Solar installers keep asking us for a way to fuse one string without fitting a combiner box. When strings run in parallel, the others can push current back into a faulty one, and the cable needs protecting. I want an inline fuse connector: isolate the string, open a joint in the positive lead, clip this in between and let it hang there. It's 1000 V DC, double insulated, out in rain and dust at -40 to +70 °C, and it has to pass IP67 while plugged in. Unplugged, neither end may let a finger reach live metal.

It has to mate with the 4 mm PV connectors already on site, to IEC 62852. The female end has an 8 mm nose, 22.5 long, with a 9.2 x 4.5 land at its root and two side latches. The male end has a 4 mm pin in an 8.1 bore, 23 deep, with a 9.7 x 5 mouth, and catches the latches about 7 mm in. Pushing a joint home should take 50 N at most, and a latched joint must hold a 50 N pull. Inside goes one standard 10 x 38 gPV fuse (caps 10.3 ±0.1, length 38 ±0.6), anything up to 30 A. The biggest loses 4.5 W at full rating, but strings run at two thirds of the fuse's rating at most. People must be able to change the fuse by hand, without tools.

Keep it under 130 mm long and 22 mm across so it tucks in behind the module frame. We expect to sell 200,000 a year, and I need it at €5 ex works with the fuse in it. How it's made, and by whom, is up to you.

The designer's answer:

**What the string asks of it**

There are three loads. The current is 20 A in normal running, two thirds of the largest fuse. The pull is 50 N along the cable. The voltage is 1000 V between live metal and a hand. Class II insulation at that voltage asks for about 8 mm of clearance. Creepage on polycarbonate should be about 20 mm in open air, and 6.4 mm in clean, sealed spaces.

Heat comes almost entirely from the fuse: 4.5 × (2/3)² = 2 W at 20 A. The fuse also does all the arc quenching, so the holder only has to grip it, insulate it and keep it dry. It must never be opened under load.

**One line, or folded**

Plug, fuse and receptacle can lie on one axis, or the fuse can lie beside the receptacle. Folding is shorter. But a cup spread on a fuse is about 12.5 mm across, and with a 1.6 mm outer wall and the receptacle's 12 mm sleeve that makes 26 mm, against a limit of 22. In line, the length is 22.5 + 12.2 + 1.6 + 40.1 + 1.6 + 36.5 = 114.5 mm, which fits.

**How the fuse gets out**

A hinged shell would open along the whole fuse. It needs a gasket down both sides: 12.5 + 2 × (1.6 wall + 2.1 groove + 1.6 lip) = 23.1 mm before any latch. That is too wide, so the holder opens across its axis, where a round O-ring seals it.

One screwed joint would save a thread and a ring, with the barrel moulded onto one housing. But the barrel is 40.1 mm long and the fuse 38, so a fuse left in the far cup would end about 1 mm inside the mouth, where fingers can't take hold. I make the barrel separate, with an M16 x 1 thread at each end. Whichever cup keeps the fuse, the other end can be opened too.

**Closing on a stop, not on the ring**

Each housing has a hollow spigot with the thread on it and a plain shroud beyond. The shroud's end meets a step 11.5 mm inside the barrel. That leaves a 1.6 mm gap for the 2 mm ring, a 20 % squeeze however hard someone twists. A 0.8 mm counterbore keeps the barrel's first thread crest off the run-out beside the neck, so the shroud reaches its step first.

The shroud also stands 2.6 mm beyond the cup's fingers and pilots the thread. From its end to the barrel's end face is 11.5 mm along the joint, before counting thread flanks, which is enough for a sealed space.

**Gripping a fuse that varies**

The rivet heads that hold the cups are also the fuse's end stops, 39.6 mm apart. Each contact has 0.2 mm of end play, so the worst distance is 39.2 mm against a longest fuse of 38.6. The fuse never holds the seals open.

Each cup has eight phosphor bronze fingers, 0.6 mm thick, closing to 9.7 mm across. A 10.3 mm cap spreads each by 0.29 mm, for about 4 N. The stress at the root is 4.1 N × 8.5 mm / 0.156 mm³ = 223 MPa. With friction of 0.3, the fuse pulls out at 8 × 4.1 × 0.3 = 10 N, easy by hand.

The second cup meets the fuse out of sight inside the barrel. Six ramped ribs, 10.7 mm across, steer the cap into its flared fingers.

**Contacts: brass, and headed**

Copper would lose less power, but only a little. The pin contact's lengths over areas add up to 1.4 per mm; times 6.2 × 10⁻⁵ Ω·mm that is 0.09 mΩ, or 0.08 W at 30 A. Beside 4.5 W in the fuse, that isn't worth copper's price. But the pin also leads the fuse's heat to the cable, at 1.4 / 0.12 = 12 K per watt in brass against 4 in copper, so the heat test must confirm the choice.

Turning the pin contact from bar would send more than half the metal to chips, because the hub is 7.35 mm across and the pin 4. At this volume both contacts are cold headed from 5.4 mm wire. The socket is then drilled and bored, and both are tinned.

The mate's pin needs a spring inside the socket. Slotted fingers in the brass would need room to open, and the 8 mm nose has none. A separate beryllium copper band with twelve arched louvres works inside a closed tube. Each crown moves 0.13 mm and presses with about 2 N, so the pin slides at about 10 N.

Two moulded catches in each housing snap 0.4 mm deep into the contact's neck. This saves a retaining clip.

**Latches that mould without slides**

Each arm is 1.1 mm thick at its root, and its barb must bend in 0.75 mm to enter the channel. The strain is 1.5 × 1.1 × 0.75 / 7.1² = 2.5 %. Polycarbonate takes about 4 % once and 2.4 % repeatedly, so this is for occasional mating, not for daily use; how many matings the arms last is to be tested. The barbs' backs are square, so a pull doesn't cam them out. At 50 N, each bears on about 0.5 × 4.4 mm, or 11 MPa.

**Moulding and stamping**

All four mouldings are flame-retardant polycarbonate, PC V0. The housings' moulds part through the arms and windows, with a core from each end. Pockets and the longer bores carry 0.5° of draft, and the pockets thin out the solid sides.

The barrel needs two side splits and a threaded sleeve that unscrews on each core pin. Its ribs are moulded on the fixed pins and stop the barrel from turning with the sleeves.

The nose stays open at its tip, so that a core can form the catches' holding faces. A small insulating guide closes it afterwards, by an ultrasonic shear weld. Cups and bands are stamped from strip.

The fuse and the O-rings (two 15 x 2, one 7 x 1.5, silicone) are bought in standard sizes.

**Order of assembly**

1. Rivet a cup to each contact. Slide the band into the socket and roll the rim in over it.
2. Weld the guide into the nose, then snap the socket contact in from the threaded end. Snap the pin contact into the receptacle housing.
3. Roll on the three O-rings and push the fuse into the pin contact's cup.
4. Screw the barrel onto the plug housing, then the receptacle housing into the barrel.
5. Test continuity and insulation, and wrap the label round the waist.

**Check against the brief**

- Length under 130 mm: met, 114.5. Width under 22 mm: 20 over the barrel's collars as drawn, to be checked again with the lock described below.
- Mating faces: drawn to the sizes given; to be gauged.
- Any 10 x 38 fuse with the seals shut: met, with 0.6 mm left for moulding tolerances at worst.
- Fuse change by hand: no tool is needed, and each end is off its thread in under six turns. The effort is to be tested.
- Push of 50 N at most: to be tested. I estimate about 25 N for the arms and the pin, and the nose ring's friction comes on top.
- Hold 50 N: to be tested; the bearing stress is low.
- IP67 plugged in: to be tested. The rings are squeezed by 20 and 25 %. It holds only with both ends mated.
- No finger on live metal at an unplugged end: to be gauged. The pin lies 13.2 mm inside a 9.7 mm mouth, the socket 4.5 mm behind a 4.2 mm hole.
- Double insulation at 1000 V: to be tested round the fuse, where the wall is 2.4 mm, or 1.6 mm plus the 0.9 mm shroud over the cups, and only 1.3 mm in the necks behind the barrel's rings; also at the nose, with 1 mm under its ring. The 20 mm of creepage can't be had at the open nose: the mate's pin enters it by only 22.5 − 13.2 = 9.3 mm, and the socket must start within that. The same holds for the PV sockets already on site, which hang open without caps. Clearance at this nose is 4.5 mm, not 8. Whether IEC 62852 asks for either distance unplugged must be settled before release; if so, the nose needs a cap. That no finger reaches live metal is still to be gauged.
- Heat: to be tested. I estimate up to 40 K at the caps at 20 A, so 110 °C in 70 °C air. A continuous 30 A would add 60 to 90 K and is possible only in cool air. Phosphor bronze slowly relaxes at 110 °C, so the cups' grip must be measured after ageing.
- Cold and weather: to be tested. Silicone stays elastic at −40 °C; the polycarbonate grade must be chosen for frost, sun and damp.
- €5: not costed. Brass, headed contacts, snapped-in contacts and slide-free latches serve it.

One need is missed: a fuse change that is safe even if an end is still plugged in. With a housing unscrewed, a fingertip fits where the fuse's cap goes. Both ends must be unplugged first. The label must say so (its print isn't in the model yet), but it can't make anyone do it. So before release, a lock must be added that holds both threaded joints shut while either end is plugged in, and lets them be opened by hand once both are out. How it can sense both mates within 22 mm across has to be worked out, and its parts add to the cost. The model still lacks this lock.

design.py (build123d, millimetres) builds the pieces and their assembly, and ends with product, the parts list, where each made piece names the folder of its shop programs. Its other words: bodies: what moves as one, the first standing still; joins: how the copies of a body hold; joints: a tree, each at 0 in the pose drawn; holds_by: the pair that keeps a setting, or hand, or load; lifted: off the floor for this move; flexible: thin and springy; stops: copies that meet at the end of a range; order: each copy with the way it comes from, and how far; show: about six seconds of the product at work; stands: false if it is held, hung or bolted down; set: formed after fitting; comes_out: pulls right out; limbs: a latch, tab or flap that bends as part of its piece; yearly: how many are made in a year; spec: the ratings, loads, sizes and flows of such a product; tools: tool points with their payload.

FILE: design.py
"""Inline PV fuse connector, 1000 V DC, for a 10 x 38 gPV fuse."""
from math import radians, sin, tan

from build123d import *


draft = 0.5
slope = tan(radians(draft))

# Fuse 10x38, IEC 60269-6
fuse_l, fuse_tube_d = 38, 9.6
cap_d, cap_l = 10.3, 10

# Barrel and label
barrel_l, waist_d = 40.1, 18.1
collar_d, collar_l, collar_cone = 20, 5.5, 1.5
thread_d, thread_pitch, thread_l = 16, 1, 6.5  # M16 x 1, as long as the collar allows; it is stronger than the hollow spigot
relief_d, relief_l = 16.2, 0.8  # keeps the first crest off the housing's neck
shroud_room_d, stop_at, barrel_bore = 14.9, 11.5, 13.2  # the step between the two bores stops the housing
ribs, rib_w, rib_bore, rib_ramp = 6, 1.4, 10.7, 3  # lead the fuse into the far cup; moulded on pins that stand still while the threads unscrew
label_l = 25.5  # centred on the waist
label_t, label_glue, label_wrap = 0.1, 0.02, 358  # the seam lies at the back

# O-rings, drawn stretched onto their seats but not flattened; they are squeezed by 20 to 25%
seal_cord, seal_gap, neck_d = 2, 1.6, 15.2
nose_cord, groove_d, groove_w, groove_r, groove_at = 1.5, 7.5, 2.1, 0.4, 2.5

# Both housings, measured outward from the shoulder that bears on the barrel ring
body_d, flats, flange_l = 19, 11, 0.8
boss_d, boss_from, boss_to = 14.5, 5.4, 9.6
sleeve_d, sleeve_from = 12, 12
spigot_l, thread_end = seal_gap + stop_at, seal_gap + thread_l - 0.3
shroud_d = 14.6  # covers the cup's fingers and pilots the thread
shoulder = barrel_l / 2 + seal_gap
web = 1.6  # between the front and back pockets
cup_room_d, cup_room_to = 12.6, 0.6
seat_d, seat_to, stem_bore = 7.5, 2.2, 5.5  # take the contact's hub and stem

# Two catches in each housing, standing free in wells, snap into the contact's neck
catch_tip, catch_at, catch_root = 2.5, 4.2, 10.8
catch_bore, catch_w, catch_t = 4.6, 3, 0.9
well_d, well_pitch = 5.6, 4.8

# Plug end: PV female, IEC 62852
plug_l, nose_l = 12.2, 22.5
nose_d, land_d, land_l = 8, 9.2, 4.5
guide_d, guide_bore, guide_l = 6.3, 4.2, 3.7  # insulating guide in the nose's tip, with room behind it for the weld's flash
weld_l, weld_lead = 1, 0.3  # shear joint, drawn unmelted: the guide's chamfer meets a step, and it sinks into the narrower bore
pad_from, pad_l, pad_w, pad_h = 3, 5.8, 2, 0.2  # raised pad on one side
arm_x, arm_t, arm_l, arm_splay = 7.6, 1.1, 9.7, 0.4
arm_w, arm_tip_w = 4.4, 3.2
hook_at, hook_x = 7.3, 8.75
plug_pocket = [(5.7, 4.5), (6.9, 3), (7.45, 3), (7.45, 10.7), (5.7, 10.7)]  # a land at its outer edge

# Receptacle end: PV male, IEC 62852
receptacle_l = 36.5
window_at, window_l, window_x, ear_x = 6.9, 5.3, 5.3, 8.5
mouth_d, mouth_l, bore_d, bore_l = 9.7, 5, 8.1, 23  # both widen outward by the draft
channel_in, channel_out, channel_w, channel_lead = 6, 8, 4.8, 0.6  # for the mate's arms
long_pocket = [(5.2, 13.3), (7.3, 13.3), (7.3, 22.3), (5.2, 22.3)]
short_pocket = [(5.1, 5.3), (6.6, 3), (7.4, 3), (7.4, 10.9), (5.1, 10.9)]

# Fuse cups: holder 10x38; the rivet heads are the fuse's end stops
cup_t, cup_floor_r, rivet_hole = 0.6, 4.15, 3.6
fingers, finger_w, corner_r = 8, 2.6, 0.3
finger_root, finger_l, finger_tip = 4.2, 6.8, 0.7
finger_bend_r, finger_lean, finger_flare = 1.2, 4.5, 28
rivet_d, head_d, head_h = 3.5, 5, 0.9
fuse_play = 1.6
cup_base = (fuse_l + fuse_play) / 2 + head_h + cup_t - shoulder

# Contacts, measured outward from the cup's base
hub_d, hub_l = seat_d - 0.15, seat_to - cup_base
stem_d, stem_from, stem_neck_d = stem_bore - 0.1, catch_at - cup_base + 0.2, catch_bore - 0.1
pin_d, pin_from, pin_cone, pin_tip_r = 4, 13.8, 1.3, 0.7
pin_back, socket_back = 13.2, 4.5  # out of a finger's reach; a like pin still wipes 2 past the louvres' crowns
pin_l, socket_l = receptacle_l - pin_back - cup_base, plug_l + nose_l - socket_back - cup_base
socket_bore, socket_depth, socket_chamfer = 4.2, 10, 0.15
recess_d, recess_l, rim_l = 4.55, 7.5, 0.4
drain_d, drain_at = 1, socket_l - socket_depth + 0.7  # lets the plating baths through

# Spring band: a split ring of flats, each with an arched louvre that bears on the socket's wall at both ends
band_t, band_ring_l = 0.15, 1.2
louvres, louvre_w = 12, 0.8
louvre_up, louvre_down, louvre_bend_r = 4.3, 1.4, 2
louvre_rise, louvre_fall = 2.6, 8
band_bend_r = recess_d / 2 - band_t - louvre_w / 2 / sin(radians(180 / louvres))
band_r = louvre_w / 2 / tan(radians(180 / louvres)) + band_bend_r


def turned(*points):
    """A body of revolution about z, from (diameter, z) along its outline."""
    with BuildPart() as body:
        with BuildSketch(Plane.XZ):
            Polygon((0, points[0][1]), *[(d / 2, z) for d, z in points], (0, points[-1][1]), align=None)
        revolve()
    return body.part


def widened(d, length):
    return d + 2 * slope * length


def four_times(tool):
    """A pocket or window at the left and right, front and back."""
    pair = [tool, tool.mirror(Plane.YZ)]
    return pair + [side.mirror(Plane.XZ) for side in pair]


def pocket(outline):
    with BuildPart() as tool:
        with BuildSketch(Plane.XZ.offset(boss_d / 2)) as mouth:
            Polygon(*outline, align=None)
            fillet(mouth.vertices(), 0.3)
        extrude(amount=(web - boss_d) / 2, taper=draft)
    return tool.part


def housing(length, pockets):
    """What both housings share: flattened body, boss, ring neck, threaded spigot and shroud."""
    with BuildPart() as cheeks:
        with Locations((0, 0, flange_l)), GridLocations(0, body_d + flats, 1, 2):
            Box(body_d, body_d, length, align=(Align.CENTER, Align.CENTER, Align.MIN))
        add(turned((body_d + 0.2, flange_l), (boss_d, boss_from), (boss_d, boss_to), (sleeve_d, sleeve_from),
                   (sleeve_d, length + flange_l)), mode=Mode.SUBTRACT)
    with BuildPart() as body:
        add(turned((shroud_d, -spigot_l), (shroud_d + 0.1, -thread_end), (thread_d, 0.5 - thread_end), (thread_d, -seal_gap - 0.6),
                   (neck_d, -seal_gap - 0.2), (neck_d, 0), (body_d, 0), (body_d, length)))
        add(cheeks.part, mode=Mode.SUBTRACT)
        fillet(body.edges().group_by(Axis.Z)[-1].filter_by(GeomType.CIRCLE).group_by(SortBy.RADIUS)[-1], 0.3)
        for outline in pockets:
            add(four_times(pocket(outline)), mode=Mode.SUBTRACT)
    return body.part


def contact_room():
    """Room for the cup and the hub, and the wells round the two catches."""
    catch_d, catch_l = stem_bore + 2 * catch_t, catch_root - catch_tip
    well = turned((widened(well_d, catch_root), 0), (well_d, catch_root))
    with BuildPart() as catches:
        with BuildSketch(Plane.XY.offset(catch_tip)):
            Rectangle(catch_w, cup_room_d)
        extrude(amount=catch_l, taper=-draft)
        add(turned((catch_d, catch_tip), (widened(catch_d, catch_l), catch_root)), mode=Mode.INTERSECT)
        add(turned((stem_bore + 0.1, catch_tip), (catch_bore, catch_at - 0.5), (catch_bore, catch_at)), mode=Mode.SUBTRACT)
    with BuildPart() as room:
        add(turned((widened(cup_room_d, spigot_l + cup_room_to), -spigot_l), (cup_room_d, cup_room_to), (seat_d + 0.4, cup_room_to),
                   (seat_d, cup_room_to + 0.2), (seat_d, seat_to), (stem_bore + 0.2, seat_to), (stem_bore, catch_at)))
        with GridLocations(0, well_pitch, 1, 2):
            add(well)
        add(catches.part, mode=Mode.SUBTRACT)
    return room.part


def socket_room():
    """The bore lies close round the stem, so that the brass backs the nose at its groove."""
    tip = plug_l + nose_l
    step = tip - guide_l + weld_lead + weld_l
    return turned((stem_bore, catch_at), (stem_bore, catch_root), (widened(stem_bore, step - catch_root), step),
                  (widened(guide_d, step - tip), step), (guide_d, tip))


def mate_room():
    """Room for the pin's stem, and for the mate's nose and arms."""
    step, floor = receptacle_l - mouth_l, receptacle_l - bore_l
    depth = channel_out - channel_in
    with BuildPart() as channel:
        for z, lead in ((-window_at - 0.1, 0), (-1, 0), (0, channel_lead)):
            with BuildSketch(Plane.XY.offset(receptacle_l + z)):
                RectangleRounded(widened(depth, window_at + z), widened(channel_w, window_at + z) + 2 * lead, 0.2)
        loft(ruled=True)
    with BuildPart() as room:
        add(turned((stem_bore, catch_at), (stem_bore, floor), (bore_d, floor), (widened(bore_d, step - floor), step),
                   (mouth_d, step), (widened(mouth_d, mouth_l - 0.6), receptacle_l - 0.6), (mouth_d + 0.8, receptacle_l)))
        with GridLocations(channel_in + channel_out, 0, 2, 1):
            add(channel.part)
    return room.part


def latch_arm():
    """It narrows at its tip, so that it finds the mate's channel."""
    root, hook, end, out = plug_l - 0.1, plug_l + hook_at, plug_l + arm_l, arm_x + arm_splay
    with BuildPart() as arm:
        with BuildSketch(Plane.XZ) as side:
            Polygon((arm_x - arm_t - 0.3, root), (arm_x + 0.3, root), (arm_x, plug_l + 0.2), (out, hook), (hook_x, hook - 0.1),
                    (hook_x, hook + 0.7), (out - 0.1, end), (out - 0.6, end), (out - 0.95, hook),
                    (arm_x - arm_t, plug_l + 0.2), align=None)
            fillet(side.vertices().group_by(Axis.Y)[1], 0.5)
            fillet(side.vertices().group_by(Axis.Y)[-1], 0.2)
        extrude(amount=arm_w / 2, both=True)
        chamfer(arm.edges().sort_by(SortBy.LENGTH)[-4:], 0.2)
        with BuildSketch(Plane.YZ):
            Polygon((arm_w / 2, hook + 0.7), (arm_w / 2, end), (arm_tip_w / 2, end), align=None)
            mirror(about=Plane.YZ)
        extrude(amount=body_d, mode=Mode.SUBTRACT)
    return arm.part


def make_plug_housing():
    groove, land, tip = plug_l + groove_at, plug_l + land_l, plug_l + nose_l
    arm = latch_arm()
    with BuildPart() as plug:
        add(housing(plug_l, [plug_pocket]))
        with BuildSketch(Plane.YZ):  # draft on the front face
            Polygon((0, plug_l), (flats, plug_l - flats * slope), (flats, tip), (0, tip), align=None)
            mirror(about=Plane.YZ)
        extrude(amount=body_d, both=True, mode=Mode.SUBTRACT)
        add(turned((land_d, plug_l - 0.1), (land_d, land), (nose_d, land), (nose_d, tip)))
        rims = plug.edges().filter_by(GeomType.CIRCLE).group_by(Axis.Z)
        fillet(rims[-2].sort_by(SortBy.RADIUS)[-1], 0.5)
        fillet(plug.edges().sort_by(Axis.Z)[-1], 0.3)
        with BuildSketch(Plane.XZ), Locations((land_d / 2, groove)):
            RectangleRounded(land_d - groove_d, groove_w, groove_r)
        revolve(mode=Mode.SUBTRACT)
        with PolarLocations(0, 2):
            add(arm)
        with Locations((-body_d / 2, 0, pad_from + pad_l / 2)):
            Box(2 * pad_h, pad_w, pad_l)
        add([contact_room(), socket_room()], mode=Mode.SUBTRACT)
    return plug.part


def guide_room():
    return turned((guide_bore + 0.6, 0), (widened(guide_bore, guide_l - 0.5), 0.5), (guide_bore, guide_l))


def make_pin_guide():
    """It keeps fingers from the socket and leads the mate's pin in."""
    with BuildPart() as guide:
        add(turned((guide_d, 0), (widened(guide_d, -guide_l), guide_l)))
        chamfer(guide.edges().sort_by(Axis.Z)[-1], weld_lead)
        add(guide_room(), mode=Mode.SUBTRACT)
    return guide.part


def make_receptacle_housing():
    top = receptacle_l - window_at
    bottom, rim = top - window_l, body_d / 2 + 0.2
    with BuildPart() as window:
        with BuildSketch(Plane.XZ):
            Polygon((window_x, bottom), (rim, bottom), (rim, top + 2.1), (ear_x, top), (window_x, top), align=None)
        extrude(amount=sleeve_d / 2, taper=-draft)
    with BuildPart() as receptacle:
        add(housing(receptacle_l, [long_pocket, short_pocket]))
        add(four_times(window.part), mode=Mode.SUBTRACT)
        with BuildSketch(Plane.XZ):  # a chamfer runs round the body under the windows
            Polygon((ear_x - 0.2, bottom + 0.2), (rim, bottom + ear_x - rim), (rim, bottom + 0.2), align=None)
        revolve(mode=Mode.SUBTRACT)
        add([contact_room(), mate_room()], mode=Mode.SUBTRACT)
    return receptacle.part


def barrel_room():
    """One half of the bore: ramped ribs, the step that stops the shroud, the thread and its relief."""
    end = barrel_l / 2
    step, run_out = end - stop_at, end - thread_l - 0.6
    with BuildPart() as room:
        add(turned((widened(barrel_bore, -step), 0), (barrel_bore, step)))
        with BuildSketch(), PolarLocations(barrel_bore / 2, ribs):
            Rectangle(barrel_bore - rib_bore + 1, rib_w)
        extrude(amount=step, taper=draft, mode=Mode.SUBTRACT)
        add(turned((rib_bore, 0), (widened(rib_bore, step - rib_ramp), step - rib_ramp), (barrel_bore + 0.2, step),
                   (widened(shroud_room_d, step - run_out), step), (shroud_room_d, run_out), (thread_d, end - thread_l),
                   (thread_d, end - relief_l), (relief_d, end - relief_l), (relief_d, end)))
    return room.part


def make_barrel():
    end = barrel_l / 2
    with BuildPart() as barrel:
        add(turned((waist_d, 0), (waist_d, end - collar_l - collar_cone), (collar_d, end - collar_l), (collar_d, end)))
        chamfer(barrel.edges().sort_by(Axis.Z)[-1], 0.5)
        add(barrel_room(), mode=Mode.SUBTRACT)
        mirror(about=Plane.XY)
    return barrel.part


def make_label():
    with BuildPart() as label:
        with BuildSketch(Plane.YZ.rotated((0, 0, 180 - label_wrap / 2))):
            with Locations(((waist_d + label_t) / 2 + label_glue, 0)):
                Rectangle(label_t, label_l)
        revolve(revolution_arc=label_wrap)
    return label.part


def make_fuse_cup():
    """Fingers that lean inward, drawn free: the fuse's cap spreads each by about 0.3."""
    with BuildPart() as finger:
        with BuildLine(Plane.XZ) as middle:
            knee = JernArc((finger_root, cup_t / 2), (1, 0), finger_bend_r + cup_t / 2, 90 + finger_lean)
            leg = PolarLine(knee @ 1, finger_l, 90 + finger_lean)
            crown = JernArc(leg @ 1, leg % 1, finger_bend_r + cup_t / 2, -finger_flare)
            PolarLine(crown @ 1, finger_tip, 90 + finger_lean - finger_flare)
        with BuildSketch(Plane.YZ.offset(finger_root)):
            Rectangle(finger_w, cup_t, align=(Align.CENTER, Align.MIN))
        sweep(path=middle.wire())
        fillet(finger.faces().sort_by(Axis.Z)[-1].edges().sort_by(SortBy.LENGTH)[:2], corner_r)
    with BuildPart() as cup:
        with BuildSketch() as floor:
            Circle(cup_floor_r)
            with PolarLocations(finger_root / 2, fingers):
                Rectangle(finger_root, finger_w)
            fillet(floor.vertices().sort_by_distance((0, 0, 0))[:2 * fingers], corner_r)
            Circle(rivet_hole / 2, mode=Mode.SUBTRACT)
        extrude(amount=cup_t)
        with PolarLocations(0, fingers):
            add(finger.part)
    return cup.part


hub = [(rivet_d, 0), (hub_d - 0.4, 0), (hub_d, 0.2), (hub_d, hub_l - 0.2), (hub_d - 0.4, hub_l)]
stem_neck = [(stem_neck_d, hub_l), (stem_neck_d, stem_from), (stem_d, stem_from)]
rivet_head = [(head_d - 0.8, -cup_t - head_h), (head_d, 0.4 - cup_t - head_h), (head_d, -cup_t), (rivet_d, -cup_t)]


def make_pin_contact(tail=rivet_head):
    with BuildPart() as pin:
        add(turned(*tail, *hub, *stem_neck, (stem_d, pin_from - pin_cone), (pin_d, pin_from), (pin_d, pin_l)))
        fillet(pin.edges().sort_by(Axis.Z)[-1], pin_tip_r)
    return pin.part


def make_socket_contact(tail=rivet_head, rolled=True):
    """The band slides into the open bore, and the rim is then rolled in over it."""
    rim = socket_l - rim_l
    outside, mouth = [(stem_d, socket_l)], [(recess_d, socket_l)]
    if rolled:
        outside = [(stem_d, rim), (stem_d - rim_l, socket_l)]
        mouth = [(recess_d, rim), (socket_bore, rim), (socket_bore, socket_l - socket_chamfer), (socket_bore + 2 * socket_chamfer, socket_l)]
    with BuildPart() as socket:
        add(turned(*tail, *hub, *stem_neck, *outside))
        add(turned((socket_bore, socket_l - socket_depth), (socket_bore, rim - recess_l), (recess_d, rim - recess_l), *mouth), mode=Mode.SUBTRACT)
        with BuildSketch(Plane.YZ), Locations((0, drain_at)):
            Circle(drain_d / 2)
        extrude(amount=stem_d, mode=Mode.SUBTRACT)
    return socket.part


def make_spring_band():
    """Drawn free: the pin enters from +z and presses each crown out by 0.13, with 2 N."""
    bend_r = louvre_bend_r + band_t / 2
    with BuildPart() as louvre:
        with BuildLine(Plane.XZ) as middle:
            knee = JernArc((band_r + band_t / 2, band_ring_l), (0, 1), bend_r, louvre_rise)
            ramp = PolarLine(knee @ 1, louvre_up, 90 + louvre_rise)
            crown = JernArc(ramp @ 1, ramp % 1, bend_r, -louvre_rise - louvre_fall)
            PolarLine(crown @ 1, louvre_down, 90 - louvre_fall)
        with BuildSketch(Plane.XY.offset(band_ring_l)), Locations((band_r + band_t / 2, 0)):
            Rectangle(band_t, louvre_w)
        sweep(path=middle.wire())
    with BuildPart() as band:
        with BuildSketch():
            core = RegularPolygon(band_r - band_bend_r, louvres, major_radius=False, rotation=180 / louvres, mode=Mode.PRIVATE)
            offset(core, band_bend_r + band_t, mode=Mode.ADD)
            offset(core, band_bend_r, mode=Mode.SUBTRACT)
            with Locations((band_r - band_bend_r, -louvre_w / 2)):
                Polygon((0, 0), (2, -2 * tan(radians(360 / louvres))), (2, 0), align=None, mode=Mode.SUBTRACT)
        extrude(amount=band_ring_l)
        with PolarLocations(0, louvres):
            add(louvre.part)
    return band.part


def make_fuse():
    with BuildPart() as fuse:
        with Locations((0, 0, (fuse_l - cap_l) / 2), (0, 0, (cap_l - fuse_l) / 2)):
            Cylinder(cap_d / 2, cap_l)
        ends = fuse.edges().filter_by(GeomType.CIRCLE).sort_by(Axis.Z)
        fillet([ends[0], ends[-1]], 0.8)
        Cylinder(fuse_tube_d / 2, fuse_l - 2 * cap_l)
    return fuse.part


def make_barrel_ring():
    with BuildPart() as ring:
        Torus((neck_d + seal_cord) / 2, seal_cord / 2)
    return ring.part


def make_nose_ring():
    with BuildPart() as ring:
        Torus((groove_d + nose_cord) / 2, nose_cord / 2)
    return ring.part


plug_z = nose_l + plug_l
middle_z = plug_z + shoulder
receptacle_z = middle_z + shoulder

if __name__ == "__main__":
    down = (0, 180, 0)
    barrel_ring, fuse_cup = make_barrel_ring(), make_fuse_cup()
    assembly = Compound(children=[
        Location((0, 0, plug_z), down) * make_plug_housing(),  # Plug housing-1
        Location((0, 0, 0)) * make_pin_guide(),  # Pin guide-1
        Location((0, 0, plug_z - cup_base), down) * make_socket_contact(),  # Socket contact-1
        Location((0, 0, socket_back + rim_l + recess_l), down) * make_spring_band(),  # Spring band-1
        Location((0, 0, plug_z - cup_base)) * fuse_cup,  # Fuse cup-1
        Location((0, 0, nose_l - groove_at)) * make_nose_ring(),  # Nose O-ring-1
        Location((0, 0, plug_z + seal_gap / 2)) * barrel_ring,  # Barrel O-ring-1
        Location((0, 0, middle_z)) * make_fuse(),  # Fuse-1
        Location((0, 0, middle_z)) * make_barrel(),  # Barrel-1
        Location((0, 0, middle_z)) * make_label(),  # Label-1
        Location((0, 0, receptacle_z - seal_gap / 2)) * barrel_ring,  # Barrel O-ring-2
        Location((0, 0, receptacle_z + cup_base)) * make_pin_contact(),  # Pin contact-1
        Location((0, 0, receptacle_z + cup_base), down) * fuse_cup,  # Fuse cup-2
        Location((0, 0, receptacle_z)) * make_receptacle_housing(),  # Receptacle housing-1
    ])

spigot_thread = [{"male": True, "d": thread_d, "pitch": thread_pitch, "from": [0, 0, -thread_end], "to": [0, 0, -seal_gap - 0.2]}]
barrel_threads = [{"male": False, "d": thread_d, "pitch": thread_pitch, "from": [0, 0, s * (barrel_l / 2 - relief_l)], "to": [0, 0, s * (barrel_l / 2 - thread_l)]} for s in (1, -1)]
up, below = [0, 0, 1], [0, 0, -1]
unscrewed, fuse_out, pinched = 360 * 13, 360 * 42, 10

product = {
    "name": "Inline PV fuse connector",
    "yearly": 200000,
    "pieces": {
        "Plug housing": {"folder": "plug_housing", "material": "PC V0", "finish": "black plastic", "threads": spigot_thread},
        "Receptacle housing": {"folder": "receptacle_housing", "material": "PC V0", "finish": "black plastic", "threads": spigot_thread},
        "Barrel": {"folder": "barrel", "material": "PC V0", "finish": "#303030 plastic", "threads": barrel_threads},
        "Pin guide": {"folder": "pin_guide", "material": "PC V0", "finish": "black plastic"},
        "Pin contact": {"folder": "pin_contact", "material": "brass C260", "finish": "tin", "set": True},
        "Socket contact": {"folder": "socket_contact", "material": "brass C260", "finish": "tin", "set": True},
        "Fuse cup": {"folder": "fuse_cup", "material": "phosphor bronze", "finish": "tin", "flexible": True},
        "Spring band": {"folder": "spring_band", "material": "beryllium copper", "finish": "tin", "flexible": True},
        "Label": {"folder": "label", "material": "polyester film", "finish": "white plastic", "flexible": True},
        "Fuse": {"bought": "cartridge fuse 10x38 gPV 1000 V DC 20 A", "material": "porcelain", "finish": "white plastic", "grams": 8},
        "Barrel O-ring": {"bought": "ORING 15x2", "material": "silicone", "finish": "#c8372d rubber"},
        "Nose O-ring": {"bought": "ORING 7x1.5", "material": "silicone", "finish": "#c8372d rubber"},
    },
    "bodies": {
        "barrel": ["Barrel-1", "Label-1"],
        "plug": ["Plug housing-1", "Pin guide-1", "Socket contact-1", "Spring band-1", "Fuse cup-1", "Nose O-ring-1", "Barrel O-ring-1"],
        "receptacle": ["Receptacle housing-1", "Pin contact-1", "Fuse cup-2", "Barrel O-ring-2", "Fuse-1"],
    },
    "joins": [
        ["Socket contact-1", "Spring band-1", "stake"],
        ["Socket contact-1", "Plug housing-1", "snap"],
        ["Pin contact-1", "Receptacle housing-1", "snap"],
        ["Pin guide-1", "Plug housing-1", "weld"],  # ultrasonic shear joint, driven in flush while a nest backs the nose
        ["Socket contact-1", "Fuse cup-1", "stake"],
        ["Pin contact-1", "Fuse cup-2", "stake"],
        ["Fuse cup-2", "Fuse-1", "clamp"],  # both cups clamp it alike, and either may let go as an end is unscrewed
        ["Label-1", "Barrel-1", "glue"],
    ],
    "joints": [
        {"name": "unscrew plug", "type": "screw", "on": "barrel", "moves": "plug", "at": [0, 0, plug_z + spigot_l], "axis": below,
         "pitch": thread_pitch, "range": [0, unscrewed], "comes_out": True, "lifted": True, "holds_by": ["Barrel O-ring-1", "Barrel-1"]},
        {"name": "unscrew receptacle", "type": "screw", "on": "barrel", "moves": "receptacle", "at": [0, 0, receptacle_z - spigot_l], "axis": up,
         "pitch": thread_pitch, "range": [0, fuse_out], "comes_out": True, "holds_by": ["Barrel O-ring-2", "Barrel-1"]},
    ],
    "stops": [
        {"joint": "unscrew plug", "at": 0, "between": ["Plug housing-1", "Barrel-1"]},
        {"joint": "unscrew receptacle", "at": 0, "between": ["Receptacle housing-1", "Barrel-1"]},
    ],
    "limbs": [
        {"name": name, "of": "Plug housing-1", "at": [-s * (arm_x - arm_t / 2), 0, nose_l - 0.5], "axis": [0, -s, 0], "range": [0, pinched],
         "box": [[s * arm_x - 2, -arm_w, plug_l + 0.5], [s * arm_x + 2, arm_w, plug_l + arm_l + 1]]}
        for name, s in (("left latch", 1), ("right latch", -1))
    ],
    "order": [
        {"group": "socket", "steps": [
            {"put": ["Socket contact-1"]},
            {"put": ["Fuse cup-1"], "from": up, "travel": 5},
            {"put": ["Spring band-1"], "from": below, "travel": 12}]},
        {"group": "receptacle", "steps": [
            {"put": ["Pin contact-1"]},
            {"put": ["Fuse cup-2"], "from": below, "travel": 5},
            {"put": ["Receptacle housing-1"], "from": up, "travel": 35},
            {"put": ["Barrel O-ring-2"], "from": below, "travel": 15},
            {"put": ["Fuse-1"], "from": below, "travel": 15}]},
        {"put": ["Plug housing-1"]},
        {"put": ["Pin guide-1"], "from": below, "travel": 6},
        {"put": ["@socket"], "from": up, "travel": 45},
        {"put": ["Nose O-ring-1"], "from": below, "travel": 25},
        {"put": ["Barrel O-ring-1"], "from": up, "travel": 15},
        {"put": ["Barrel-1"], "from": up, "travel": 15},  # screwed on
        {"put": ["@receptacle"], "from": up, "travel": 45},  # screwed in for the last 5.5
        {"put": ["Label-1"], "from": [0, -1, 0], "travel": 25},  # comes flat and is rolled on
    ],
    "show": [
        {"move": {"left latch": pinched, "right latch": pinched}, "seconds": 0.6},
        {"move": {"left latch": 0, "right latch": 0}, "seconds": 0.4},
        {"move": {"unscrew receptacle": fuse_out}, "seconds": 2.5},
        {"move": {"unscrew receptacle": 0}, "seconds": 2.5},
    ],
    "stands": False,
    "spec": {
        "mates": [["Plug housing-1", "PV female", [0, 0, nose_l], up], ["Receptacle housing-1", "PV male", [0, 0, receptacle_z + receptacle_l], up],
                  ["Fuse cup-1", "holder 10x38", [0, 0, middle_z], up], ["Fuse-1", "fuse 10x38"]],
        "swap": {"pull": up, "grip": "Receptacle housing-1", "release": "unscrew receptacle", "live": False, "tools": False},
        # 30 A and 4.5 W hold for the largest fuse, the one fitted is 20 A; a string runs at two thirds of its fuse's rating at most
        # IP67 with both ends mated, IP2X unplugged; it is unscrewed only when both ends are unplugged
        "volts": 1000, "amps": 30, "hz": 0, "ka": 20, "watts_lost": 4.5, "ip": 67, "size": [20, 20, 114.5],
    },
}
